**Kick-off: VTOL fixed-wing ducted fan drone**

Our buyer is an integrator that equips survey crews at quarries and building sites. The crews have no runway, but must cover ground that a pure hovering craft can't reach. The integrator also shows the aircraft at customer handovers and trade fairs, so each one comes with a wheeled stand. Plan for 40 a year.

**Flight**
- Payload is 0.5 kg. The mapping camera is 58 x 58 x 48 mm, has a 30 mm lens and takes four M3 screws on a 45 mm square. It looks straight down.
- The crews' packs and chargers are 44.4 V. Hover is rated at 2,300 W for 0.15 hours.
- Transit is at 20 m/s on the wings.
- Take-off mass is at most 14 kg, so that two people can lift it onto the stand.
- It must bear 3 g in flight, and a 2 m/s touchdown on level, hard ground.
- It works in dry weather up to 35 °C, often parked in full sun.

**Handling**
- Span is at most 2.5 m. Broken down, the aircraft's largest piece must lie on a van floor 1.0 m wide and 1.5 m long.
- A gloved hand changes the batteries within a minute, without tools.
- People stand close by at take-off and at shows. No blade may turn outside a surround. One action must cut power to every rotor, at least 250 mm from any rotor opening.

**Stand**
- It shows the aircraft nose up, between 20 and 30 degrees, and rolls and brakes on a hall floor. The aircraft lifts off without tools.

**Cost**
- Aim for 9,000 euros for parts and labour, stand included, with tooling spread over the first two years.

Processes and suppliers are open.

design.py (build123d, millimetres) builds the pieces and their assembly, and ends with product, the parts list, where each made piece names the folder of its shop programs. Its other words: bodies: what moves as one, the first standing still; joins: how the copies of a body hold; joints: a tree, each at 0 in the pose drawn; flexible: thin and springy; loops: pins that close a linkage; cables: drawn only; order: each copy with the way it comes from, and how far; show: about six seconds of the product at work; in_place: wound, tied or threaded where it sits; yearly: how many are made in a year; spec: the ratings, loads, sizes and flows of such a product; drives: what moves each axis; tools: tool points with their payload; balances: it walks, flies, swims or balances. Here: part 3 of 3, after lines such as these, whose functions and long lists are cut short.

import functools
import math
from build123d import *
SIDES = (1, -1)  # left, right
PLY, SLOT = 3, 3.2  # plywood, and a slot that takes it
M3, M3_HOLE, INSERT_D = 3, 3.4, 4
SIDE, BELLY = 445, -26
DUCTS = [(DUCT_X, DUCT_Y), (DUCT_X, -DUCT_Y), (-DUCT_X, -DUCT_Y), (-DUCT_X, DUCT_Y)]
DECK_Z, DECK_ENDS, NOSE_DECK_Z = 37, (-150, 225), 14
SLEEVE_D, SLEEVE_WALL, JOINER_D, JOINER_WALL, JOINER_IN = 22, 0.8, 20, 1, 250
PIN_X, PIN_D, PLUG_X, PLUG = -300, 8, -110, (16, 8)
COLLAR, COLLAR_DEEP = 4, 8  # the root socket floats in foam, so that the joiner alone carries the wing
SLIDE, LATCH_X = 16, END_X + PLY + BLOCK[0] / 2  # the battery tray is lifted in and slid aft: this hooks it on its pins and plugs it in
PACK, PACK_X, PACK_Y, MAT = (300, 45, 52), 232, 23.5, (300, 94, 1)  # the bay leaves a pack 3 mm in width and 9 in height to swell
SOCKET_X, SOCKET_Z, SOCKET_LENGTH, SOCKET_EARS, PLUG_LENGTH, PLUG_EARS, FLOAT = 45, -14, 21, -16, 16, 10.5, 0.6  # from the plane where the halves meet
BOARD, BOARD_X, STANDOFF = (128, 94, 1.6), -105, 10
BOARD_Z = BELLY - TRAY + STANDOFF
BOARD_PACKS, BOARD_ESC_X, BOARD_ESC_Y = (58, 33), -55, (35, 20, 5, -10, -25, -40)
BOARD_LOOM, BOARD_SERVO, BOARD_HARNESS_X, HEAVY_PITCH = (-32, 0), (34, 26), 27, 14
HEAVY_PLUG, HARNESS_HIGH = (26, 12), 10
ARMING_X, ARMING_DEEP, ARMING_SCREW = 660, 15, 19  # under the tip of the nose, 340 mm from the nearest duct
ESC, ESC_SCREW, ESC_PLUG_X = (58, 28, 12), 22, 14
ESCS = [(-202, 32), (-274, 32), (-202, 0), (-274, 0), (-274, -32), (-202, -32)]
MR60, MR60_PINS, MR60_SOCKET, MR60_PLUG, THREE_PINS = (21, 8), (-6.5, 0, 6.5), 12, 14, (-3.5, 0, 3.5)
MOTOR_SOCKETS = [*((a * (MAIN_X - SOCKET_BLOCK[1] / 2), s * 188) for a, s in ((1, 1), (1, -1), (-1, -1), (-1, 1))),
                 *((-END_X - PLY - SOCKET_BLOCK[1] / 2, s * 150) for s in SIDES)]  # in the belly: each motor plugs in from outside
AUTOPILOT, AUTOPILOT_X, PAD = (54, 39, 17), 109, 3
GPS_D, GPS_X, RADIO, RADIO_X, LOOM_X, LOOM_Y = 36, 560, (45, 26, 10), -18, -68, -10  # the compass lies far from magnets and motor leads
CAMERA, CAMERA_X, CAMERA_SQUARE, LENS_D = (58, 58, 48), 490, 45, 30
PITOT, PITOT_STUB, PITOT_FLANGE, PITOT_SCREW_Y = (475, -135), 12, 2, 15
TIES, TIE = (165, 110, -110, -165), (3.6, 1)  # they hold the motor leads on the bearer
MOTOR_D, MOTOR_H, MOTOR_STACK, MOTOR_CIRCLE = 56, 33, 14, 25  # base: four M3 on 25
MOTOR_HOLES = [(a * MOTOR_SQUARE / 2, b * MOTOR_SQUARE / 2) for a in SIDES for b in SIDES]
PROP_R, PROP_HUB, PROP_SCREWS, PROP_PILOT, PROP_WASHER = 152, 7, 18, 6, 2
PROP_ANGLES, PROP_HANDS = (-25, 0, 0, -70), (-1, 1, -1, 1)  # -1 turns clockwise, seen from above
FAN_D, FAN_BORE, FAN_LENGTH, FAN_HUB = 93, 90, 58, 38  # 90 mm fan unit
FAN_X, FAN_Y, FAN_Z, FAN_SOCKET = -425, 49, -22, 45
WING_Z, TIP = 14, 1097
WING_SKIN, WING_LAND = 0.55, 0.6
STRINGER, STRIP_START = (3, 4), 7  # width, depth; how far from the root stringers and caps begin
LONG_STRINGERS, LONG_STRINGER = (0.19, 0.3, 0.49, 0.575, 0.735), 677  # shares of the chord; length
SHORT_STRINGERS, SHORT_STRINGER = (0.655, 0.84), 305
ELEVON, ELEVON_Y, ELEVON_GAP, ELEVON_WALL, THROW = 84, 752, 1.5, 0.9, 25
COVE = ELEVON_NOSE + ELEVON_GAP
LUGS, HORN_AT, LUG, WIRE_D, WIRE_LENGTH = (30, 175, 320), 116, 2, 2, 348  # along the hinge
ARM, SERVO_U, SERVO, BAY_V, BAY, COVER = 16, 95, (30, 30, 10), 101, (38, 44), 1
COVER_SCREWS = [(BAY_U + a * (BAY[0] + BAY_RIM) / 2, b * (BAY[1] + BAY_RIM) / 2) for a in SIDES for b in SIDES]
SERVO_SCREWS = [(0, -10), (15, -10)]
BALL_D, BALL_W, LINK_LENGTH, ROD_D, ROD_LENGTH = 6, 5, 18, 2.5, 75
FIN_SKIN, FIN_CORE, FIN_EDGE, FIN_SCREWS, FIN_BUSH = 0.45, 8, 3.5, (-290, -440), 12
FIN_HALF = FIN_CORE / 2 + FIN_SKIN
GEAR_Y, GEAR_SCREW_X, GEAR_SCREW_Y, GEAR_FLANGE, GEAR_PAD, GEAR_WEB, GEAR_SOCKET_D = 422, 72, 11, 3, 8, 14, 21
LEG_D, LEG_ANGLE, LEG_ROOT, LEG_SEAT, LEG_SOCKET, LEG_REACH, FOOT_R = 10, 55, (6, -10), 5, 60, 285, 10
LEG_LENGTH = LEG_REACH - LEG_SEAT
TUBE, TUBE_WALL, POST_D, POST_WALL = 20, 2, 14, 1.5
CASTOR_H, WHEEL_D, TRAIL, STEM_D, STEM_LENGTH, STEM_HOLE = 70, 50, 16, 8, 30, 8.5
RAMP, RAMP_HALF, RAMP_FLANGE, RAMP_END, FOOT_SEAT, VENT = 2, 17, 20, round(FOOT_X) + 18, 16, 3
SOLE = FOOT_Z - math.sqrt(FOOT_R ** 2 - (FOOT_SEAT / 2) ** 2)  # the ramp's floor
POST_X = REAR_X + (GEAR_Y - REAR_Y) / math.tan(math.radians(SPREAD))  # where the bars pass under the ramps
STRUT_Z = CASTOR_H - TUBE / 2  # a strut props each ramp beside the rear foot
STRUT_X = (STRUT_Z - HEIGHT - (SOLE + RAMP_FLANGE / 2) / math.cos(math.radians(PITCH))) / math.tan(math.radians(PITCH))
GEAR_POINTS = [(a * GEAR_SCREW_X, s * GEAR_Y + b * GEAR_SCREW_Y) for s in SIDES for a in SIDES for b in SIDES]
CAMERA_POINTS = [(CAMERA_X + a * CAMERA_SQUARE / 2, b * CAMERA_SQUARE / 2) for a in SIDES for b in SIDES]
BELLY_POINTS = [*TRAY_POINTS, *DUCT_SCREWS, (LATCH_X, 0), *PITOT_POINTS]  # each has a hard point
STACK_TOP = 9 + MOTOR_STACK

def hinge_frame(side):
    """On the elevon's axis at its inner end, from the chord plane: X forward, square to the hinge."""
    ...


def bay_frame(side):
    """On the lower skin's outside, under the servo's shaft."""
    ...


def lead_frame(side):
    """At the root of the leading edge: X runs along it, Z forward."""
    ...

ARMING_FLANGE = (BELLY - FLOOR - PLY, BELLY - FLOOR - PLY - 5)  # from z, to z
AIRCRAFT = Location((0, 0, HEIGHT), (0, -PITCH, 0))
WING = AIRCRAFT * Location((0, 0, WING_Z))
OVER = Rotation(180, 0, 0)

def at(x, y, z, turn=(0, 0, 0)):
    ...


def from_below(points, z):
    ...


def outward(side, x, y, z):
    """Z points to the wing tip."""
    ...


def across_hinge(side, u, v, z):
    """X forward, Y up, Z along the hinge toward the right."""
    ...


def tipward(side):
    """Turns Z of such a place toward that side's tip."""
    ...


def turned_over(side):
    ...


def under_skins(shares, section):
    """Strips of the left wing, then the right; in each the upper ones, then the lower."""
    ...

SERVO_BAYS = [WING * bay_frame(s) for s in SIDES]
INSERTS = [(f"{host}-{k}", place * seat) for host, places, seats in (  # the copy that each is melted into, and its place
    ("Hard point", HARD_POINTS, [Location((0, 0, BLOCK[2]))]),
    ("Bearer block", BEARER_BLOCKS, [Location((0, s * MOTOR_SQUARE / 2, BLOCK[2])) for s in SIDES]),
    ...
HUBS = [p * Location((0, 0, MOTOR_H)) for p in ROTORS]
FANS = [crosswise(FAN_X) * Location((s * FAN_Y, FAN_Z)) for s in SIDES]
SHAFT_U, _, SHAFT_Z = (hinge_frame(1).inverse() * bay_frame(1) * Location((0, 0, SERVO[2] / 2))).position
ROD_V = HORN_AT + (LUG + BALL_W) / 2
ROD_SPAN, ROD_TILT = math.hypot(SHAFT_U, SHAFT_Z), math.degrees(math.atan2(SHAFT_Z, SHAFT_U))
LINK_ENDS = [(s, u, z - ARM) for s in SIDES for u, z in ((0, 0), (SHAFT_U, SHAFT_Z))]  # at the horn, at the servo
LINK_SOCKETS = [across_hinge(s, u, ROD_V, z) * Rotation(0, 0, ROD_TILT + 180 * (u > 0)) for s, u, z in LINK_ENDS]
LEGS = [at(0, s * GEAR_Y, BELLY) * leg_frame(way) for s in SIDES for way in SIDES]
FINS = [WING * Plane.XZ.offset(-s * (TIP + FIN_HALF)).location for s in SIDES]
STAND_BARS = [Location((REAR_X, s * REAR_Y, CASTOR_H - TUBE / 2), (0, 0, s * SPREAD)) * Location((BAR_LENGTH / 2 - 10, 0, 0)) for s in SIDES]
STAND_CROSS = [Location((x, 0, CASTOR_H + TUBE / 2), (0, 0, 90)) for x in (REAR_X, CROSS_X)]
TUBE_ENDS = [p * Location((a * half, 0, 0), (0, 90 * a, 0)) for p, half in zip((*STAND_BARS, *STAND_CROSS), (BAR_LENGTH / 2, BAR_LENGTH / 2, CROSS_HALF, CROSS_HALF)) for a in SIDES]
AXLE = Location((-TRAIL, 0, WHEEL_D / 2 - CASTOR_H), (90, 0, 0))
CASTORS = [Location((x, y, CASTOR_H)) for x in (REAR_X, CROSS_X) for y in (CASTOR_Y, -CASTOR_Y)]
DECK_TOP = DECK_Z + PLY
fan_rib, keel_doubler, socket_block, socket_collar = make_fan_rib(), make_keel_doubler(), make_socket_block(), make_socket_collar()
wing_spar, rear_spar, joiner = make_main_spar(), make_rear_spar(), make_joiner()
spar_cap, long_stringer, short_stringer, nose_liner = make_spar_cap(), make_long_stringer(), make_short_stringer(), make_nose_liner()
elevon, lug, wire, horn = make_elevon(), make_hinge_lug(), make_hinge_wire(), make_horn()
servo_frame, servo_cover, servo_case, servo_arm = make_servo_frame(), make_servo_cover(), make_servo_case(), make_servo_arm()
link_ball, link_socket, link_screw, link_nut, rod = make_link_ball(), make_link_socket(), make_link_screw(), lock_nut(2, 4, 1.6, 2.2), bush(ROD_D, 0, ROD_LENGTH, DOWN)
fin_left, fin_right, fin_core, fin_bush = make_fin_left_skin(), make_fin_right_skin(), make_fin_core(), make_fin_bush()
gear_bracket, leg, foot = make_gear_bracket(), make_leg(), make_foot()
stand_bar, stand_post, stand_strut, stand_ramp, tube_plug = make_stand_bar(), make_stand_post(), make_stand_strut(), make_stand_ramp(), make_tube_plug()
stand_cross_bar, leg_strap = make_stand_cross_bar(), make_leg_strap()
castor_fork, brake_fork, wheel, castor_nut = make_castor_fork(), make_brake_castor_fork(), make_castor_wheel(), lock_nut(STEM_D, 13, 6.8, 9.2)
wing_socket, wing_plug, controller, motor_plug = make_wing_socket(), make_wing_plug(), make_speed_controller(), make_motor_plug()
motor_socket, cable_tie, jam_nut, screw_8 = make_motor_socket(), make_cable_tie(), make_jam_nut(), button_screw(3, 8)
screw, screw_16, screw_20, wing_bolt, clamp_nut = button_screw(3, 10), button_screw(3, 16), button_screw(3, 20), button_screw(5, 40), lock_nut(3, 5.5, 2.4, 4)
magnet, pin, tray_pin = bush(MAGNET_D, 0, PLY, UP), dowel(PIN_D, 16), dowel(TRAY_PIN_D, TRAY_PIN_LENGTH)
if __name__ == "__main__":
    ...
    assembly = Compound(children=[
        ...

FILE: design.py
        *[p * long_stringer for p in under_skins(LONG_STRINGERS, STRINGER)],  # Long stringer
        *[p * short_stringer for p in under_skins(SHORT_STRINGERS, STRINGER)],  # Short stringer
        *[WING * lead_frame(s) * nose_liner for s in SIDES],  # Nose liner
        *[WING * hinge_frame(s) * Location((COVE + PLY * (s < 0), 0, 0), (0, 0, s * 90)) * Plane.XZ.location * rear_spar for s in SIDES],  # Rear spar
        *[at(0, s * JOINER_IN, WING_Z, (0, 0, 90 - 90 * s)) * joiner for s in SIDES],  # Joiner
        *[outward(s, PIN_X, SIDE - 9, WING_Z) * pin for s in SIDES],  # Incidence pin
        *[outward(s, PLUG_X, SIDE, WING_Z) * wing_socket for s in SIDES],  # Root socket
        *[outward(s, PLUG_X, SIDE - COLLAR_DEEP, WING_Z) * socket_collar for s in SIDES],  # Socket collar
        *[outward(s, PLUG_X, SIDE, WING_Z) * wing_plug for s in SIDES],  # Root plug
        *[WING * hinge_frame(s) * turned_over(s) * elevon for s in SIDES],  # Elevon
        *[across_hinge(s, 0, v + s * LUG / 2, 0) * lug for s in SIDES for v in LUGS],  # Hinge lug
        *[WING * hinge_frame(s) * turned_over(s) * Location((0, 2, 0)) * wire for s in SIDES],  # Hinge wire
        *[across_hinge(s, 0, HORN_AT + s * LUG / 2, 0) * horn for s in SIDES],  # Horn
        *[bay * Location((0, 0, WING_SKIN)) * servo_frame for bay in SERVO_BAYS],  # Servo frame
        *[bay * Location((0, 0, -COVER * (s > 0))) * turned_over(s) * servo_cover for s, bay in zip(SIDES, SERVO_BAYS)],  # Servo cover
        *[bay * Location((0, 0, SERVO[2] / 2)) * turned_over(s) * servo_case for s, bay in zip(SIDES, SERVO_BAYS)],  # Servo case
        *[across_hinge(s, SHAFT_U, HORN_AT, SHAFT_Z) * tipward(-s) * servo_arm for s in SIDES],  # Servo arm
        *[bay * Location((x, s * y, -COVER)) * OVER * screw for s, bay in zip(SIDES, SERVO_BAYS) for x, y in SERVO_SCREWS],  # Servo screw
        *[bay * Location((x, y, -COVER)) * OVER * screw for bay in SERVO_BAYS for x, y in COVER_SCREWS],  # Cover screw
        *[across_hinge(s, u, ROD_V, z) * link_ball for s, u, z in LINK_ENDS],  # Link ball
        *[p * link_socket for p in LINK_SOCKETS],  # Link socket
        *[p * Location((LINK_LENGTH, 0, 0), (0, 90, 0)) * jam_nut for p in LINK_SOCKETS],  # Jam nut
        *[across_hinge(s, u, ROD_V + BALL_W / 2, z) * tipward(s) * link_screw for s, u, z in LINK_ENDS],  # Link screw
        *[across_hinge(s, u, HORN_AT - LUG / 2, z) * tipward(-s) * link_nut for s, u, z in LINK_ENDS],  # Link nut
        *[across_hinge(s, 0, ROD_V, -ARM) * Rotation(0, 0, ROD_TILT) * Location(((ROD_SPAN + ROD_LENGTH) / 2, 0, 0), (0, 90, 0)) * rod for s in SIDES],  # Pushrod
        *[p * fin_left for p in FINS],  # Fin left skin
        *[p * fin_right for p in FINS],  # Fin right skin
        *[p * Location((0, 0, -FIN_CORE / 2)) * fin_core for p in FINS],  # Fin core
        *[p * Location((x, 0, -FIN_CORE / 2)) * fin_bush for p in FINS for x in FIN_SCREWS],  # Fin bush
        *[outward(s, x, TIP + 2 * FIN_HALF, WING_Z) * screw_20 for s in SIDES for x in FIN_SCREWS],  # Fin screw

        *[at(0, s * GEAR_Y, BELLY) * gear_bracket for s in SIDES],  # Gear bracket
        *[p * screw_16 for p in from_below(GEAR_POINTS, BELLY - GEAR_PAD)],  # Bracket screw
        *[p * Location((0, 0, LEG_SEAT)) * leg for p in LEGS],  # Leg
        *[p * Location((0, 0, LEG_REACH)) * foot for p in LEGS],  # Foot

        *[p * stand_bar for p in STAND_BARS],  # Stand bar
        *[p * stand_cross_bar for p in STAND_CROSS],  # Stand cross bar
        *[Location((POST_X, s * GEAR_Y, CASTOR_H)) * stand_post for s in SIDES],  # Stand post
        *[Plane((STRUT_X, s * (GEAR_Y - RAMP_HALF), STRUT_Z), x_dir=(-1, 0, 0), z_dir=(0, -s, 0)).location * stand_strut for s in SIDES],  # Stand strut
        *[at(0, s * GEAR_Y, SOLE - RAMP) * stand_ramp for s in SIDES],  # Stand ramp
        *[at(0, s * GEAR_Y, SOLE - RAMP) * leg_strap for s in SIDES],  # Leg strap
        *[p * tube_plug for p in TUBE_ENDS],  # Tube plug
        *[p * castor_fork for p in CASTORS[:2]],  # Castor fork
        *[p * AXLE * wheel for p in CASTORS[:2]],  # Castor wheel
        *[p * brake_fork for p in CASTORS[2:]],  # Brake castor fork
        *[p * AXLE * wheel for p in CASTORS[2:]],  # Brake castor wheel
        *[p * Location((0, 0, TUBE)) * castor_nut for p in CASTORS],  # Castor nut
    ])


# ---------------------------------------------------------------- product

def spot(place, x=0, y=0, z=0):
    return [round(v, 3) for v in (place * Location((x, y, z))).position]


def way(place, x, y, z):
    return [round(v, 6) for v in ((place * Location((x, y, z))).position - place.position)]


def copies(name, first, last=None):
    """Copies 1 to first, or first to last."""
    return [f"{name}-{k}" for k in (range(1, first + 1) if last is None else range(first, last + 1))]


def twice(name):
    """Copies 1, 1, 2, 2."""
    return [f"{name}-{k}" for k in (1, 1, 2, 2)]


def made(name, material, finish, **more):
    return {name: {"folder": name.lower().replace(" ", "_"), "material": material, "finish": finish, **more}}


def tapped(d, pitch, points, start, end):
    return [{"male": False, "d": d, "pitch": pitch, "from": [x, y, start], "to": [x, y, end]} for x, y in points]


def joined(how, these, those):
    return [[a, b, how] for a in these for b in those]


def paired(how, these, those):
    return [[a, b, how] for a, b in zip(these, those)]


def put(names, towards=(0, 0, 1), travel=120, place=AIRCRAFT):
    return {"put": [names] if isinstance(names, str) else names, "from": way(place, *towards), "travel": travel}


def cable(d, finish, *corners):
    """A cable through corners in the aircraft's frame, each bent as widely as its legs allow."""
    corners = [Vector(c) for c in corners]
    legs = [b - a for a, b in zip(corners, corners[1:])]
    bends = [0, *(math.tan(math.radians(a.get_angle(b)) / 2) for a, b in zip(legs, legs[1:])), 0]
    room = [leg.length / (a + b) if a + b else math.inf for leg, a, b in zip(legs, bends, bends[1:])]
    points = [(corners[0], legs[0])]
    for k in range(1, len(legs)):
        reach = bends[k] * min(room[k - 1], room[k], 6 * d)
        points += [(corners[k] - legs[k - 1].normalized() * reach, legs[k - 1]), (corners[k] + legs[k].normalized() * reach, legs[k])]
    points.append((corners[-1], legs[-1]))
    points = [p for p, q in zip(points, [*points[1:], None]) if q is None or (q[0] - p[0]).length > 0.5]
    return {"d": d, "finish": finish, "through": [["airframe", spot(AIRCRAFT, *p), way(AIRCRAFT, *leg.normalized())] for p, leg in points]}


ORANGE, SMOKE, BLACK = "#ff7412 paint", "#24383f paint", "black paint"
DOWNWARD, AFT = (0, 0, -1), (-1, 0, 0)
FAN_NAMES = ("front left fan", "front right fan", "rear right fan", "rear left fan")
SIDE_NAMES = ("left", "right")
PROPELLERS = ("Propeller CW-1", "Propeller CCW-1", "Propeller CW-2", "Propeller CCW-2")
LIFT_MOTOR = "sensorless brushless outrunner motor 5633, 320 rpm/V, 44.4 V 1700 W"
CRUISE_FAN = "90 mm ducted fan with sensorless brushless motor, 44.4 V 1100 W"
WING_SERVO = "digital wing servo 30 x 10, metal gears 250:1, potentiometer, 6 V, 1 N m"
RED_LEAD, BLACK_LEAD = "red rubber", "black rubber"
BOARD_TOP, ESC_TOP, CHANNEL_Y = BOARD_Z + BOARD[2], BELLY + ESC[2], 68  # leads to the nose run between keel and duct
AUTOPILOT_BACK, AUTOPILOT_Z, MOTOR_PLUG_TOP = AUTOPILOT_X - AUTOPILOT[0] / 2, DECK_TOP + PAD, ESC_TOP + MR60_PLUG
SOCKET_TOP, PLUG_END = BELLY + MR60_SOCKET, BELLY - MR60_PLUG


def battery_leads():
    """Pack to plug; socket to board, under the sleeve; and the pack's data pair, from the socket to the flight controller."""
    leads, back, pad = [], SOCKET_X - SOCKET_LENGTH, BOARD_X + BOARD_PACKS[0]
    for s in SIDES:
        y, data = s * PACK_Y, s * (PACK_Y - 8)
        leads.append(cable(6, RED_LEAD, (PACK_X - PACK[0] / 2, y, SOCKET_Z), (SOCKET_X + PLUG_LENGTH, y, SOCKET_Z)))
        leads.append(cable(6, RED_LEAD, (back, y, SOCKET_Z), (back - 5, y, SOCKET_Z), (pad, s * BOARD_PACKS[1], 11), (pad, s * BOARD_PACKS[1], BOARD_TOP)))
        leads.append(cable(2, "grey rubber", (back, data, SOCKET_Z), (16, data, SOCKET_Z), (16, data, AUTOPILOT_Z + 4), (AUTOPILOT_BACK, data, AUTOPILOT_Z + 4)))
    return leads


def arming_lead():
    """From the board to the nose; a loop over the board lets the drive tray down."""
    x, y = BOARD_X + BOARD_HARNESS_X, CHANNEL_Y
    return cable(6, RED_LEAD, (x, 0, BOARD_TOP + 2 * HARNESS_HIGH), (x, 0, 26), (-124, 10, 26), (-124, y, 26), (-75, y, 26), (-35, y, 10), (-15, y, -4), (425, y, -4), (470, 90, 0), (550, 90, 4),
                 (618, 66, 7.5), (ARMING_X, 0, 7.5), (ARMING_X, 0, BELLY + ARMING_DEEP))


def controller_leads():
    start = BOARD_X + BOARD_ESC_X
    return [cable(4, RED_LEAD, (start, y, BOARD_TOP), (start, y, high), (x - ESC_PLUG_X, y, high), (x - ESC_PLUG_X, y, ESC_TOP))
            for (x, _), y, high in zip(ESCS, BOARD_ESC_Y, (24, 28, 24, 28, 28, 24))]


def lift_leads():
    """Flat. The harness runs through the keel and a main frame to the belly's sockets; each motor's own lead lies on its bearer."""
    leads = []
    for (x, y), (from_x, from_y), to in zip(DUCTS, (ESCS[0], ESCS[5], ESCS[4], ESCS[1]), MOTOR_SOCKETS):
        s, a, start, top = math.copysign(1, y), math.copysign(1, x), from_x + ESC_PLUG_X, BELLY + 1.4
        high = 12 + 3 * a
        leads.append(cable(2.5, BLACK_LEAD, (start, from_y, MOTOR_PLUG_TOP), (start, from_y, high), (start, s * 62, high), (-135, s * 62, high - 8), (-45, s * 100, high - 16), (to[0], s * 112, high - 18),
                           (*to, -5), (*to, SOCKET_TOP)))
        leads.append(cable(2.5, BLACK_LEAD, (*to, PLUG_END), (*to, PLUG_END - 10), (a * 40, y - s * 22, PLUG_END - 8), (a * 68, y - s * 20, top), (a * 100, y, top), (x - a * 26, y, top)))
    return leads


def cruise_leads():
    """The harness runs through tail frame, fan rib and rear frame to the belly's sockets; each fan's own lead is outside."""
    leads = []
    for s, (x, y), to in zip(SIDES, ESCS[2:4], MOTOR_SOCKETS[4:]):
        start, high = x + ESC_PLUG_X, 11 + 2 * s
        leads.append(cable(2.5, BLACK_LEAD, (start, y, MOTOR_PLUG_TOP), (start, y, high), (start - 45, y - 2, high), (-345, s * 20, 12), (-375, s * 120, 4), (-392, to[1], -4), (*to, -4), (*to, SOCKET_TOP)))
        leads.append(cable(2.5, BLACK_LEAD, (*to, PLUG_END), (*to, PLUG_END - 10), (-494, s * 125, PLUG_END), (-494, s * 80, FAN_Z), (-494, s * (FAN_Y + FAN_HUB / 2), FAN_Z)))
    return leads


def servo_leads():
    """A loop over the board lets the drive tray down."""
    leads = []
    for s in SIDES:
        start = (BOARD_X + BOARD_SERVO[0], s * BOARD_SERVO[1])
        case_end, behind = [tuple((AIRCRAFT.inverse() * WING * bay_frame(s) * Location((7.5, -s * v, 8))).position) for v in (19, 58)]
        leads.append(cable(2.5, BLACK_LEAD, (*start, BOARD_TOP), (*start, 6), (-140, s * 22, 6), (-140, s * 44, 6), (-90, s * 44, 6), (-70, s * 70, 10), (-40, s * 130, 14), (-40, s * 345, 14),
                           (PLUG_X, s * 405, WING_Z), (PLUG_X, s * (SIDE - 9), WING_Z)))
        leads.append(cable(2.5, BLACK_LEAD, (PLUG_X, s * (SIDE + 9), WING_Z), (PLUG_X, s * 480, WING_Z), (-185, s * 591, WING_Z), (-330, s * 728, WING_Z), behind, case_end))
    return leads


def avionics_leads():
    """The loom to the power board, the radio's lead, and three to the nose: camera, GPS receiver and pitot probe."""
    back, loom, gps, lane = AUTOPILOT_BACK, BOARD_X + BOARD_LOOM[0], NOSE_DECK_Z + PLY + 7, -CHANNEL_Y
    to_nose = [[(447, lane, -7), (447, -20, -7), (CAMERA_X - CAMERA[0] / 2, -20, -7)],
               [(465, lane, -3), (475, -37, -3), (500, -37, gps), (525, -35, gps), (GPS_X - GPS_D / 8 ** 0.5, -GPS_D / 8 ** 0.5, gps)],
               [(428, lane, 1), (*PITOT, 1), (*PITOT, BELLY + 14)]]
    return [cable(4, "grey rubber", (back, LOOM_Y, AUTOPILOT_Z + 13), (LOOM_X, LOOM_Y, AUTOPILOT_Z + 13), (LOOM_X, LOOM_Y, 22), (-100, -36, 22), (loom, -30, 22), (loom, 0, 22), (loom, 0, BOARD_TOP)),
            cable(2.5, BLACK_LEAD, (back, 10, AUTOPILOT_Z + 4), (RADIO_X + RADIO[0] / 2, 10, AUTOPILOT_Z + 4)),
            *(cable(2.5, BLACK_LEAD, (back, y, AUTOPILOT_Z + 8), (58 - y, y, AUTOPILOT_Z + 8), (58 - y, y, 20 + y), (58 - y, lane, 20 + y), (300, lane, y - 3), *rest) for y, rest in zip((-4, 0, 4), to_nose))]


def inserts(*hosts):
    return [f"Insert-{n}" for n, (host, _) in enumerate(INSERTS, 1) if host in hosts]


def fin_points(k):
    """The hard points in the tip of wing k."""
    return copies("Hard point", len(BELLY_POINTS) + 2 * k - 1, len(BELLY_POINTS) + 2 * k)


def strips(k, lower):
    """The spar cap and the stringers of one skin of wing k."""
    n = 2 * (k - 1) + lower
    return [name for piece, count in (("Spar cap", 1), ("Long stringer", len(LONG_STRINGERS)), ("Short stringer", len(SHORT_STRINGERS))) for name in copies(piece, n * count + 1, (n + 1) * count)]


def wing_parts(k):
    """Ribs and spars, and the upper and lower skin, of wing k."""
    ribs = [f"{name} rib-{k}" for name in ("Root", "Inner", "Middle", "Outer", "Tip")]
    return ribs, [f"Main spar-{k}", f"Rear spar-{k}"], [f"{SIDE_NAMES[k - 1].title()} wing {face} skin-1" for face in ("upper", "lower")]

def wing_joins(k):
    ribs, spars, skins = wing_parts(k)
    return [*joined("glue", ribs + spars[1:], skins), [*skins, "glue"], *joined("glue", spars[:1], ribs), *joined("glue", [f"Joiner-{k}"], ribs[:3]),
            *(join for lower, skin in enumerate(skins) for join in (*joined("glue", strips(k, lower), [skin]), [strips(k, lower)[0], spars[0], "glue"])),
            *joined("glue", [f"Nose liner-{k}"], skins), *joined("glue", fin_points(k), ribs[-1:]),
            *joined("glue", [f"Pin doubler-{k + 2}", f"Incidence pin-{k}", f"Root plug-{k}"], ribs[:1]), [f"Incidence pin-{k}", f"Pin doubler-{k + 2}", "glue"],
            *joined("glue", copies("Hinge lug", 3 * k - 2, 3 * k), spars[1:]), *joined("glue", [f"Servo frame-{k}"], [*skins, ribs[3]]),
            *joined("glue", [f"Horn-{k}", f"Hinge wire-{k}"], [f"Elevon-{k}"]),
            *joined("glue", [f"Fin core-{k}", *copies("Fin bush", 2 * k - 1, 2 * k)], [f"Fin left skin-{k}", f"Fin right skin-{k}"]), [f"Fin left skin-{k}", f"Fin right skin-{k}", "glue"]]


def wing_steps(k):
    s, name, (ribs, spars, skins) = SIDES[k - 1], SIDE_NAMES[k - 1], wing_parts(k)
    hinge, bay, out, inward = WING * hinge_frame(s), SERVO_BAYS[k - 1], (0, s, 0), (0, -s, 0)
    ends = (2 * k - 1, 2 * k)
    return [
        {"group": f"{name} fin", "steps": [put(f"Fin right skin-{k}"), put(f"Fin core-{k}", (0, 1, 0), 30), put(copies("Fin bush", *ends), (0, 1, 0), 30), put(f"Fin left skin-{k}", (0, 1, 0), 30)]},
        {"group": f"{name} servo", "steps": [put([f"Servo case-{k}", f"Servo arm-{k}"]), put(f"Servo cover-{k}", DOWNWARD, 30, bay), put(copies("Servo screw", *ends), DOWNWARD, 20, bay)]},
        {"group": f"{name} rod", "steps": [put(f"Pushrod-{k}"), *(put(names, (a * SHAFT_U / ROD_SPAN, 0, a * SHAFT_Z / ROD_SPAN), 20, hinge)
                                                             for n, a in zip(ends, (-1, 1)) for names in (f"Jam nut-{n}", [f"Link socket-{n}", f"Link ball-{n}"]))]},
        {"group": f"{name} elevon", "steps": [put(f"Elevon-{k}"), put(f"Horn-{k}", DOWNWARD, 30)]},
        {"group": f"{name} wing", "steps": [
            put(skins[1]), put([f"Nose liner-{k}", *strips(k, 1)], travel=60), put(ribs[1:-1], travel=60), put(spars[0], travel=60),
            put(ribs[0], inward, 20), put(ribs[-1], out, 20), put(spars[1], travel=60), put(f"Joiner-{k}", inward, 320),
            put(f"Pin doubler-{k + 2}", travel=60), put([f"Incidence pin-{k}", f"Root plug-{k}"], inward, 30),
            put(fin_points(k), travel=60), put(inserts(*fin_points(k)), inward, 15),
            put(f"Servo frame-{k}", travel=60), put(inserts(f"Servo frame-{k}"), travel=40, place=bay),
            put(copies("Hinge lug", 3 * k - 2, 3 * k), AFT, 40, hinge), put(strips(k, 0), travel=60), put(skins[0], travel=60),
            put(f"@{name} elevon", AFT, 100, hinge), put(f"Hinge wire-{k}", out, 380, hinge),
            put(f"@{name} servo", DOWNWARD, 40, bay), put(copies("Cover screw", 4 * k - 3, 4 * k), DOWNWARD, 20, bay),
            put(f"@{name} rod", out, 20, hinge), put(copies("Link screw", *ends), out, 20, hinge), put(copies("Link nut", *ends), inward, 10, hinge),
            put(f"@{name} fin", out, 40), put(copies("Fin screw", *ends), out, 30)]}]


CROSS_FRAMES = [*copies("Main frame", 2), "Front frame-1", "Rear frame-1", "Tail frame-1"]
FORE_MAIN, AFT_MAIN, FRONT_FRAME, REAR_FRAME, TAIL_FRAME = CROSS_FRAMES
SHELLS = ["Lower shell-1", "Upper shell-1"]
STAND_TUBES = [*copies("Stand bar", 2), *copies("Stand cross bar", 2)]
BELLY_BLOCKS = [*copies("Hard point", len(BELLY_POINTS)), *copies("Bearer block", 8), *copies("Gear block", 4), *copies("Socket block", 6)]
CASTOR, STEM = f"swivel castor 50 mm, M8 x {STEM_LENGTH} stem, 35 kg", [{"male": True, "d": STEM_D, "pitch": 1.25, "from": [0, 0, 0], "to": [0, 0, STEM_LENGTH]}]
M3_SCREW = {"bought": "ISO7380 M3x10", "finish": "blackened steel"}

product = {
    "name": "VTOL fixed-wing ducted fan drone",
    "yearly": 40,
    "pieces": {
        **{k: v for name in ("Lower shell", "Upper shell", "Left wing upper skin", "Left wing lower skin", "Right wing upper skin", "Right wing lower skin", "Fin left skin", "Fin right skin")
           for k, v in made(name, "ABS", ORANGE).items()},
        **made("Canopy", "PC", SMOKE), **made("Nose hatch", "PC", SMOKE),
        **{k: v for name in ("Keel", "Main frame", "Front frame", "Rear frame", "Pin doubler", "Payload plate", "Canopy base", "Hatch base", "Inner rib", "Middle rib", "Outer rib", "Tip rib", "Main spar",
                               "Tail frame", "Fan rib", "Keel doubler", "Arming plate")
           for k, v in made(name, "plywood", "maple").items()},
        **{k: v for name in ("Spar cap", "Long stringer", "Short stringer") for k, v in made(name, "spruce", "spruce").items()},
        **made("Nose liner", "ABS", "white plastic"), **made("Socket collar", "foam", "white plastic"), **made("Mat", "foam", "black foam"), **made("Hatch lip", "PA12", SMOKE),
        **made("Side rib", "plywood", ORANGE), **made("Root rib", "plywood", ORANGE), **made("Rear spar", "plywood", ORANGE),
        **made("Avionics deck", "plywood", BLACK), **made("Nose deck", "plywood", BLACK), **made("Fin core", "foam", "white plastic"),
        **{k: v for name in ("Hard point", "Lock block", "Cruise duct", "Servo frame", "Fin bush", "Gear bracket", "Socket bar",
                               "Bearer block", "Gear block", "Socket block", "Socket seat", "Plug holder", "Pack stop") for k, v in made(name, "PA12", "black plastic").items()},
        **made("Elevon", "PA12", ORANGE),
        **made("Joiner sleeve", "aluminium 6061-T6", "aluminium"), **made("Joiner", "aluminium 7075-T6", "aluminium"),
        **made("Bearer", "aluminium 6061-T6", "#202226 anodised"),
        **made("Plug cover", "aluminium 6061-T6", "anodised aluminium"), **made("Hub washer", "aluminium 6061-T6", "anodised aluminium"),
        **made("Hinge lug", "aluminium 6061-T6", "anodised aluminium"), **made("Horn", "aluminium 6061-T6", "anodised aluminium"),
        **made("Servo cover", "aluminium 5052-H32", ORANGE), **made("Battery tray", "aluminium 5052-H32", ORANGE), **made("Drive tray", "aluminium 5052-H32", "black anodised aluminium"),
        **made("Hinge wire", "stainless steel 304", "stainless steel"), **made("Power board", "FR4", "green plastic"),
        **{k: v for name in ("Stand bar", "Stand cross bar", "Stand post", "Stand strut", "Stand ramp") for k, v in made(name, "mild steel S235", BLACK).items()},

        "Lift motor stator": {"bought": LIFT_MOTOR, "finish": "black anodised aluminium", "grams": 147, "threads": tapped(M3, 0.5, MOTOR_HOLES, 0, 7)},
        "Lift motor bell": {"bought": LIFT_MOTOR, "finish": "dark grey paint", "grams": 103, "threads": tapped(M3, 0.5, [(a * PROP_SCREWS / 2, 0) for a in SIDES], MOTOR_H, STACK_TOP + 1)},
        "Propeller CW": {"bought": "carbon propeller 12 x 8, clockwise", "finish": "#55585c plastic", "material": "carbon fibre", "grams": 24},
        "Propeller CCW": {"bought": "carbon propeller 12 x 8, anticlockwise", "finish": "#55585c plastic", "material": "carbon fibre", "grams": 24},
        "Cruise fan housing": {"bought": CRUISE_FAN, "finish": "black plastic", "grams": 210},
        "Cruise fan rotor": {"bought": CRUISE_FAN, "finish": "black plastic", "grams": 60},
        "Servo case": {"bought": WING_SERVO, "finish": "black anodised aluminium", "grams": 21, "threads": tapped(M3, 0.5, SERVO_SCREWS, -SERVO[2] / 2, SERVO[2] / 2)},
        "Servo arm": {"bought": WING_SERVO, "finish": "aluminium", "grams": 2},
        "Link ball": {"bought": "ball link M2.5 with 2 mm ball bore", "finish": "brass", "grams": 0.6},
        "Link socket": {"bought": "ball link M2.5 with 2 mm ball bore", "finish": "black plastic", "material": "PA6", "grams": 0.4,
                        "threads": [{"male": False, "d": ROD_D, "pitch": 0.45, "from": [LINK_LENGTH, 0, 0], "to": [8, 0, 0]}]},
        "Pushrod": {"bought": f"ROD M2.5x{ROD_LENGTH}"}, "Jam nut": {"bought": "ISO4032 M2.5"}, "Link screw": {"bought": "ISO4762 M2x10"}, "Link nut": {"bought": "ISO10511 M2"},
        "Battery": {"bought": "smart LiPo battery pack 12S 44.4 V 5 Ah 222 Wh 30C with balancing protection board and thermistor", "finish": "#1d3f8f plastic", "grams": 1560},
        "Cable tie": {"bought": "cable tie 3.6 x 140", "finish": "black plastic", "material": "PA6", "grams": 0.5, "flexible": True},
        "Strap": {"bought": "hook-and-loop battery strap 20 x 400", "finish": "black fabric", "material": "fabric", "grams": 5, "flexible": True},
        "Leg strap": {"bought": "hook-and-loop strap 20 x 200", "finish": "black fabric", "material": "fabric", "grams": 2, "flexible": True},
        "Thumb screw": {"bought": "captive knurled thumb screw M3 x 9", "finish": "stainless steel", "grams": 6, "threads": [{"male": True, "d": M3, "pitch": 0.5, "from": [0, 0, 0], "to": [0, 0, -9]}]},
        "XT90 socket": {"bought": "XT90 connector with ears and two signal contacts, male, 90 A", "finish": "yellow plastic", "grams": 8},
        "XT90 plug": {"bought": "XT90 connector with ears and two signal contacts, female, 90 A", "finish": "yellow plastic", "grams": 8},
        "Harness socket": {"bought": "two-pole 6 mm bullet connector 150 A, board side", "finish": "black plastic", "grams": 10},
        "Harness plug": {"bought": "two-pole 6 mm bullet connector 150 A, lead side", "finish": "black plastic", "grams": 10},
        "Arming socket": {"bought": "anti-spark connector 150 A, flanged panel side", "finish": "black plastic", "grams": 15, "threads": tapped(M3, 0.5, [(a * ARMING_SCREW, 0) for a in SIDES], *ARMING_FLANGE)},
        "Arming plug": {"bought": "anti-spark loop plug 150 A, main switch", "finish": "red plastic", "grams": 18},
        "Motor plug": {"bought": "MR60 three-pole connector, male, 60 A", "finish": "yellow plastic", "grams": 3.5},
        "Motor socket": {"bought": "MR60 three-pole connector, female, 60 A", "finish": "yellow plastic", "grams": 3.5},
        "Root socket": {"bought": "3-pole wing connector, socket, 5 A", "finish": "green plastic", "grams": 1.5},
        "Root plug": {"bought": "3-pole wing connector, plug, 5 A", "finish": "green plastic", "grams": 1.5},
        "Speed controller": {"bought": "brushless speed controller 12S 50 A in aluminium case", "finish": "black anodised aluminium", "grams": 44, "threads": tapped(M3, 0.5, [(a * ESC_SCREW, 0) for a in SIDES], 0, 10)},
        "Flight controller": {"bought": "autopilot with gyros, accelerometers and barometer, 5 V 2.5 W", "finish": "dark grey plastic", "grams": 40},
        "Damper pad": {"bought": "self-adhesive damping foam pad 50 x 35 x 3", "finish": "black foam", "material": "foam", "grams": 1},
        "GPS receiver": {"bought": "GNSS receiver with compass, 5 V 0.5 W", "finish": "black plastic", "grams": 20},
        "Radio": {"bought": "control and telemetry radio 2.4 GHz, 5 V 2 W", "finish": "black plastic", "grams": 16},
        "Camera": {"bought": "mapping camera, 5 V 4 W", "finish": "black plastic", "grams": 200, "threads": tapped(M3, 0.5, [(x - CAMERA_X, y) for x, y in CAMERA_POINTS], 0, 8)},
        "Pitot probe": {"bought": "pitot-static probe with airspeed sensor, 5 V 0.1 W", "finish": "black plastic", "grams": 14},
        "Leg": {"bought": f"pultruded glass-fibre rod {LEG_D} x {LEG_LENGTH}", "finish": "black plastic", "material": "glass fibre", "grams": 43},
        "Foot": {"bought": "ball ferrule for 10 mm rod", "finish": "black rubber", "material": "rubber EPDM", "grams": 5},
        "Castor fork": {"bought": CASTOR, "finish": "zinc steel", "grams": 70, "threads": STEM}, "Castor wheel": {"bought": CASTOR, "finish": "grey plastic", "grams": 30},
        "Brake castor fork": {"bought": f"{CASTOR}, with brake", "finish": "zinc steel", "grams": 90, "threads": STEM},
        "Brake castor wheel": {"bought": f"{CASTOR}, with brake", "finish": "grey plastic", "grams": 30},
        "Tube plug": {"bought": f"ribbed end plug for square tube {TUBE} x {TUBE_WALL}", "finish": "black plastic", "material": "PE", "grams": 1},
        "Castor nut": {"bought": "ISO7040 M8"}, "Magnet": {"bought": "MAGNET 10x3"}, "Incidence pin": {"bought": "ISO2338 8x16"}, "Tray pin": {"bought": "ISO2338 5x10"},
        "Insert": {"bought": "INSERT M3x6"}, "Lock insert": {"bought": "INSERT M5x8"}, "Standoff": {"bought": "STANDOFF M3x10"},
        # Screws in metal parts get liquid thread lock; those that pass ABS, which it would crack, have a nylon locking patch
        **{name: M3_SCREW for name in ("Bearer screw", "Duct screw", "Tray screw", "Board screw", "Controller screw", "Camera screw", "Servo screw", "Cover screw",
                                       "Block screw", "Plug cover screw", "Arming socket screw", "Probe screw")},
        **{name: {"bought": "ISO7380 M3x16"} for name in ("Hub screw with thread lock", "Clamp screw", "Bracket screw", "Socket bar screw")},
        "Motor screw with thread lock": {"bought": "ISO7380 M3x8"}, "Clamp nut": {"bought": "ISO10511 M3"},
        "Fin screw": {"bought": "ISO7380 M3x20"}, "Wing bolt": {"bought": "ISO7380 M5x40"},
    },
    "bodies": {
        "airframe": [],
        **{name: [f"Lift motor bell-{k}", PROPELLERS[k - 1], f"Hub washer-{k}", *copies("Hub screw with thread lock", 2 * k - 1, 2 * k)] for k, name in enumerate(FAN_NAMES, 1)},
        **{f"{name} cruise fan": [f"Cruise fan rotor-{k}"] for k, name in enumerate(SIDE_NAMES, 1)},
        **{f"{name} servo arm": [f"{part}-{n}" for part, n in (("Servo arm", k), ("Link ball", 2 * k), ("Link screw", 2 * k), ("Link nut", 2 * k))] for k, name in enumerate(SIDE_NAMES, 1)},
        **{f"{name} pushrod": [f"Pushrod-{k}", *copies("Link socket", 2 * k - 1, 2 * k), *copies("Jam nut", 2 * k - 1, 2 * k)] for k, name in enumerate(SIDE_NAMES, 1)},
        **{f"{name} elevon": [f"Elevon-{k}", f"Horn-{k}", f"Hinge wire-{k}", *(f"Link {part}-{2 * k - 1}" for part in ("ball", "screw", "nut"))] for k, name in enumerate(SIDE_NAMES, 1)},
    },
    "joins": [
        # "glue" is toughened epoxy, but adhesive foam tape under the mats and the avionics; "tie" is a hook-and-loop strap drawn tight
        [*SHELLS, "glue"], *joined("glue", [*copies("Keel", 2), *CROSS_FRAMES, *copies("Side rib", 2), *copies("Fan rib", 2)], SHELLS),
        *joined("glue", copies("Keel", 2), [FORE_MAIN, AFT_MAIN, FRONT_FRAME, TAIL_FRAME, "Avionics deck-1", "Nose deck-1", "Payload plate-1", "Arming plate-1", "Socket seat-1"]),
        *joined("glue", copies("Side rib", 2), [FORE_MAIN, AFT_MAIN, REAR_FRAME]), *joined("glue", copies("Fan rib", 2), [REAR_FRAME, TAIL_FRAME]),
        *joined("glue", ["Joiner sleeve-1"], [*copies("Keel", 2), *copies("Side rib", 2), *copies("Lock block", 2)]),
        *joined("glue", copies("Lock block", 2), [FORE_MAIN, AFT_MAIN]), ["Socket seat-1", FORE_MAIN, "glue"],
        *joined("glue", [*BELLY_BLOCKS, "Payload plate-1", "Arming plate-1"], SHELLS[:1]),
        *paired("glue", copies("Hard point", 9), [TAIL_FRAME, TAIL_FRAME, AFT_MAIN, AFT_MAIN, *copies("Fan rib", 2) * 2, FRONT_FRAME]), *paired("glue", copies("Hard point", 4), copies("Keel", 2) * 2),
        *paired("glue", copies("Bearer block", 8), [FRONT_FRAME, FORE_MAIN, AFT_MAIN, REAR_FRAME] * 2),
        *paired("glue", copies("Gear block", 4), [FORE_MAIN, AFT_MAIN] * 2), *paired("glue", copies("Gear block", 4), twice("Side rib")),
        *paired("glue", copies("Socket block", 6), [*twice("Main frame"), REAR_FRAME, REAR_FRAME]), *paired("glue", copies("Motor socket", 6), copies("Socket block", 6)),
        *paired("glue", copies("Keel doubler", 4), twice("Keel")), *paired("glue", copies("Tray pin", 4), twice("Keel")), *paired("glue", copies("Tray pin", 4), copies("Keel doubler", 4)),
        *paired("press", copies("Insert", len(INSERTS)), [host for host, _ in INSERTS]), *paired("press", copies("Lock insert", 2), copies("Lock block", 2)),
        *paired("glue", copies("Pin doubler", 2), copies("Side rib", 2)),
        *paired("glue", copies("Socket collar", 2), copies("Side rib", 2)), *paired("glue", copies("Root socket", 2), copies("Socket collar", 2)),
        ["Canopy base-1", "Canopy-1", "glue"], ["Hatch base-1", "Nose hatch-1", "glue"], ["Hatch lip-1", "Nose hatch-1", "glue"],
        *paired("glue", copies("Magnet", 8), [f"{name}-1" for name in ("Avionics deck", "Nose deck", "Canopy base", "Hatch base") for _ in range(2)]),
        *paired("magnet", copies("Magnet", 5, 8), copies("Magnet", 4)),
        *joined("clamp", copies("Cruise fan housing", 2), ["Cruise duct-1"]),
        *joined("tie", copies("Strap", 2), [*copies("Battery", 2), "Battery tray-1"]), ["Mat-1", "Battery tray-1", "glue"],
        *paired("tie", copies("Cable tie", 8), [f"Bearer-{k}" for k in (1, 2) for _ in TIES]),
        *paired("press", copies("XT90 plug", 2), copies("XT90 socket", 2)), *paired("press", copies("Motor plug", 12), [*copies("Speed controller", 6), *copies("Motor socket", 6)]),
        *joined("press", copies("Standoff", 5), ["Drive tray-1"]), ["Harness socket-1", "Power board-1", "solder"],
        ["Harness plug-1", "Harness socket-1", "press"], ["Arming plug-1", "Arming socket-1", "press"],
        *joined("glue", ["Damper pad-1", "Radio-1"], ["Avionics deck-1"]), ["GPS receiver-1", "Nose deck-1", "glue"], ["Flight controller-1", "Damper pad-1", "glue"],
        *wing_joins(1), *wing_joins(2),
        *paired("glue", copies("Leg", 4), twice("Gear bracket")), *paired("glue", copies("Foot", 4), copies("Leg", 4)),
        *paired("rests", copies("Foot", 4), twice("Stand ramp")),
        *paired("tie", copies("Leg strap", 2), ["Leg-1", "Leg-3"]), *paired("tie", copies("Leg strap", 2), copies("Stand ramp", 2)),
        *joined("weld", copies("Stand bar", 2), copies("Stand cross bar", 2)),  # TIG, in a jig
        *paired("weld", copies("Stand post", 2), copies("Stand bar", 2)), *paired("weld", copies("Stand ramp", 2), copies("Stand post", 2)),
        *paired("weld", copies("Stand strut", 2), copies("Stand bar", 2)), *paired("weld", copies("Stand ramp", 2), copies("Stand strut", 2)),
        *paired("press", copies("Tube plug", 8), [tube for tube in STAND_TUBES for _ in SIDES]),
    ],
    "joints": [
        *[{"name": name, "type": "hinge", "on": "airframe", "moves": name, "at": spot(place), "axis": way(AIRCRAFT, 0, 0, hand)} for name, place, hand in zip(FAN_NAMES, HUBS, PROP_HANDS)],
        *[{"name": f"{name} cruise fan", "type": "hinge", "on": "airframe", "moves": f"{name} cruise fan", "at": spot(place), "axis": way(AIRCRAFT, 1, 0, 0)} for name, place in zip(SIDE_NAMES, FANS)],
        *[{"name": f"{name} {part}", "type": "hinge", "on": on or f"{name} servo arm", "moves": f"{name} {moves}", "at": spot(across_hinge(s, u, v, z)), "axis": way(WING * hinge_frame(s), 0, 1, 0), **limit}
          for s, name in zip(SIDES, SIDE_NAMES) for part, on, moves, u, v, z, limit in (
              ("elevon servo", "airframe", "servo arm", SHAFT_U, HORN_AT, SHAFT_Z, {"range": [-THROW, THROW]}),
              ("pushrod", None, "pushrod", SHAFT_U, ROD_V, SHAFT_Z - ARM, {}),
              ("elevon", "airframe", "elevon", 0, LUGS[1], 0, {}))],
    ],
    "loops": [{"between": [f"{name} pushrod", f"{name} elevon"], "at": spot(across_hinge(s, 0, ROD_V, -ARM)), "axis": way(WING * hinge_frame(s), 0, 1, 0)} for s, name in zip(SIDES, SIDE_NAMES)],
    "drives": [
        *[{"joint": name, "by": [f"Lift motor stator-{k}", f"Lift motor bell-{k}"], "rated": 0.7, "peak": 1.1, "speed": 11500 * 6} for k, name in enumerate(FAN_NAMES, 1)],
        *[{"joint": f"{name} cruise fan", "by": [f"Cruise fan housing-{k}", f"Cruise fan rotor-{k}"], "rated": 0.2, "peak": 0.28, "speed": 32000 * 6} for k, name in enumerate(SIDE_NAMES, 1)],
        *[{"joint": f"{name} elevon servo", "by": [f"Servo case-{k}", f"Servo arm-{k}"], "rated": 0.5, "peak": 1, "speed": 400} for k, name in enumerate(SIDE_NAMES, 1)],
    ],
    "tools": [{"on": "Camera-1", "at": spot(AIRCRAFT, CAMERA_X, 0, BELLY), "payload_kg": 0.5}],
    # It flies. The lift fans need the centre of gravity amid the ducts, which is also this planform's neutral point:
    # the autopilot steadies it in pitch, and restarts the lift fans if an elevon saturates or fails
    "balances": True,
    # Supply rails
    #   44.4 V, 52 A in hover, 88 A in transition, 170 A for seconds (the autopilot's limit): two 12S 5 Ah packs in parallel,
    #     each by an XT90 (90 A), a 6 mm2 twin pigtail and an 80 A fuse on the power board.
    #     Each pack's board balances its cells and cuts charging only; in flight it reports cells and temperature by the XT90's signal pair.
    #     The arming plug under the nose, on a twisted 8 AWG pair in the plus line, is the stop: pulled, it cuts all six controllers. The radio's kill command inhibits them too.
    #   5 V, 3 A: fused step-down converter ahead of the arming plug, through the loom to the flight controller, which feeds GPS, radio, camera and pitot probe.
    #   6 V, 4 A: second fused converter ahead of the arming plug, for the servos. So the aircraft boots and is checked with its motors dead.
    # Loads
    #   Lift motors, 38 A peak each: controllers 1, 2, 5 and 6; three 14 AWG PTFE wires side by side, with MR60 plugs at the controller and in the belly.
    #   Cruise fans, 25 A peak each: controllers 3 and 4; the same wires and plugs.
    #   Controllers: each a 40 A fuse, an XT60 and a 14 AWG pair, and its throttle signal by a JST-GH plug; they sense the back voltage, so there are no encoders or brakes.
    #   Servos, 2 A peak each: three-core lead from the power board, by the plug in the wing root.
    #   The loom carries the eight outputs, current, voltage and 5 V between flight controller and power board.
    "cables": [*battery_leads(), arming_lead(), *controller_leads(), *lift_leads(), *cruise_leads(), *servo_leads(), *avionics_leads()],
    "order": [
        # Joiner, incidence pin and root plug cure with the wing bolted to its body, so that they line up
        # The harness, which ends in plugs and sockets, is laid and tied before shells and skins are closed; motors and fans plug into the belly afterwards.
        # The harness is plugged in with the drive tray held under its bay; as the tray rises, its two loose battery sockets slide through the main frames' window
        put(copies("Stand bar", 2), place=Location()), put(copies("Stand cross bar", 2), place=Location()), put([*copies("Stand post", 2), *copies("Stand strut", 2)], place=Location()),
        put(copies("Stand ramp", 2), place=Location()),
        *[put(f"Tube plug-{k}", travel=15, place=end) for k, end in enumerate(TUBE_ENDS, 1)],
        *[put([f"{name} fork-{k}", f"{name} wheel-{k}"], DOWNWARD, 40, Location()) for name, k in (("Castor", 1), ("Castor", 2), ("Brake castor", 1), ("Brake castor", 2))],
        put(copies("Castor nut", 4), travel=30, place=Location()),
        *wing_steps(1), *wing_steps(2),
        *[{"group": f"lock {k}", "steps": [put(f"Lock block-{k}"), put(f"Lock insert-{k}", DOWNWARD, 20)]} for k in (1, 2)],
        *[{"group": f"bearer {k}", "steps": [put(f"Bearer-{k}"), *(put([f"Lift motor stator-{n}", f"Lift motor bell-{n}"], travel=50) for n in ns),
                                             put([name for n in ns for name in copies("Motor screw with thread lock", 4 * n - 3, 4 * n)], DOWNWARD, 40),
                                             {"put": copies("Cable tie", 4 * k - 3, 4 * k), "in_place": "tied"}]} for k, ns in ((1, (1, 4)), (2, (2, 3)))],
        *[{"group": f"gear {k}", "steps": [put(f"Gear bracket-{k}"), *(put(f"{part}-{n}", travel=50, place=LEGS[n - 1]) for part in ("Leg", "Foot") for n in (2 * k - 1, 2 * k))]} for k in (1, 2)],
        {"group": "cruise drive", "steps": [put("Cruise duct-1"), *(step for k, s in enumerate(SIDES, 1) for step in (
            put([f"Cruise fan housing-{k}", f"Cruise fan rotor-{k}"], AFT, 80), put(f"Clamp screw-{k}", (0, s, 0), 30), put(f"Clamp nut-{k}", (0, -s, 0), 15)))]},
        {"group": "power board", "steps": [put("Power board-1"), put("Harness socket-1", travel=30)]},
        {"group": "plug holder", "steps": [put("Plug holder-1"), put(inserts("Plug holder-1")[:2], DOWNWARD, 15), put(inserts("Plug holder-1")[2:], travel=30)]},
        {"group": "pack stop", "steps": [put("Pack stop-1"), put(inserts("Pack stop-1"), DOWNWARD, 15)]},
        {"group": "drive tray", "steps": [put("Drive tray-1"), put(copies("Standoff", 5), DOWNWARD, 20), put(copies("Speed controller", 6), travel=40), put(copies("Controller screw", 12), DOWNWARD, 20),
                                          put("@power board", travel=40), put(copies("Board screw", 5), travel=20), put([*copies("Motor plug", 6), "Harness plug-1"], travel=30)]},
        {"group": "battery tray", "steps": [put("Battery tray-1"), put(["@plug holder", "@pack stop", "Mat-1"], travel=40), put(copies("Block screw", 4), DOWNWARD, 20), put(copies("Battery", 2), travel=80),
                                            {"put": copies("Strap", 2), "in_place": "wound"}, put(copies("XT90 plug", 2), travel=60), put("Plug cover-1", travel=60), put("Plug cover screw-1", travel=60)]},
        {"group": "canopy", "steps": [put("Canopy base-1"), put(copies("Magnet", 5, 6), DOWNWARD, 10), put("Canopy-1", travel=60)]},
        {"group": "nose hatch", "steps": [put("Hatch base-1"), put(copies("Magnet", 7, 8), DOWNWARD, 10), put("Nose hatch-1", travel=60), put("Hatch lip-1", AFT, 20)]},
        {"group": "aircraft", "steps": [
            put("Lower shell-1"), put([FORE_MAIN, AFT_MAIN, FRONT_FRAME]), put([*copies("Keel", 2), *copies("Fan rib", 2)]), put([REAR_FRAME, TAIL_FRAME]), put(copies("Side rib", 2)),
            put(["@lock 1", "@lock 2", "Payload plate-1", "Arming plate-1", "Socket seat-1", *copies("Pin doubler", 2), *copies("Keel doubler", 4)]),
            put(copies("Tray pin", 2), (0, -1, 0), 20), put(copies("Tray pin", 3, 4), (0, 1, 0), 20),
            put(BELLY_BLOCKS), put(inserts(*BELLY_BLOCKS, "Socket seat-1")), put([*copies("Motor socket", 6), "Arming socket-1"]), put(copies("Arming socket screw", 2), DOWNWARD, 20),
            put("Joiner sleeve-1", (0, 1, 0), 2 * SIDE + 10), *(put(f"{name}-{k}", (0, s, 0), 20) for k, s in enumerate(SIDES, 1) for name in ("Socket collar", "Root socket")),
            put(["Avionics deck-1", "Nose deck-1"]), put(copies("Magnet", 4), travel=40),
            put("Upper shell-1"),
            put(["@bearer 1", "@bearer 2", "@gear 1", "@gear 2"], DOWNWARD), put([*copies("Bearer screw", 16), *copies("Bracket screw", 8)], DOWNWARD, 40),
            put("@cruise drive", DOWNWARD), put(copies("Duct screw", 4), DOWNWARD, 20), put(copies("Motor plug", 7, 12), DOWNWARD, 20),
            put("@drive tray", DOWNWARD, 60), put(copies("Tray screw", 4), DOWNWARD, 20),
            put(copies("XT90 socket", 2), DOWNWARD, 20), put("Socket bar-1", DOWNWARD, 30), put(copies("Socket bar screw", 2), DOWNWARD, 30),
            put(["Damper pad-1", "GPS receiver-1", "Radio-1", "Camera-1"]), put("Flight controller-1"), put(copies("Camera screw", 4), DOWNWARD, 20),
            put("Pitot probe-1", DOWNWARD, 30), put(copies("Probe screw", 2), DOWNWARD, 20),
            put("@left wing", (0, 1, 0), 220), put("@right wing", (0, -1, 0), 220), put(copies("Wing bolt", 2), DOWNWARD, 50),
            put(list(PROPELLERS), travel=60), put(copies("Hub washer", 4), travel=50), put(copies("Hub screw with thread lock", 8), travel=50),
            {"put": ["@battery tray"], "path": [way(AIRCRAFT, SLIDE, 0, 0), way(AIRCRAFT, 0, 0, -90)]},
            put("Thumb screw-1", DOWNWARD, 20), put(["@canopy", "@nose hatch"], travel=60), put("Arming plug-1", DOWNWARD, 30)]},
        put("@aircraft", travel=300),
        {"put": copies("Leg strap", 2), "in_place": "wound"},
    ],
    "show": [
        {"move": {name: 1440 for name in FAN_NAMES}, "seconds": 2, "steady": True},  # hover
        {"move": {**{name: 2520 for name in FAN_NAMES}, **{f"{name} cruise fan": 1440 for name in SIDE_NAMES}, **{f"{name} elevon servo": THROW for name in SIDE_NAMES}}, "seconds": 1.5, "steady": True},  # transition
        *[{"move": {**{f"{name} cruise fan": 2520 + 1080 * k for name in SIDE_NAMES}, "left elevon servo": left * THROW, "right elevon servo": right * THROW}, "seconds": 1, "steady": True}
          for k, (left, right) in enumerate(((-1, 1), (1, -1), (0, 0)))],  # cruise: a roll each way
    ],
    "spec": {"grams": 9000 + 6700,
             "volts": 44.4, "watts": 2300, "run_hours": 0.15},
}
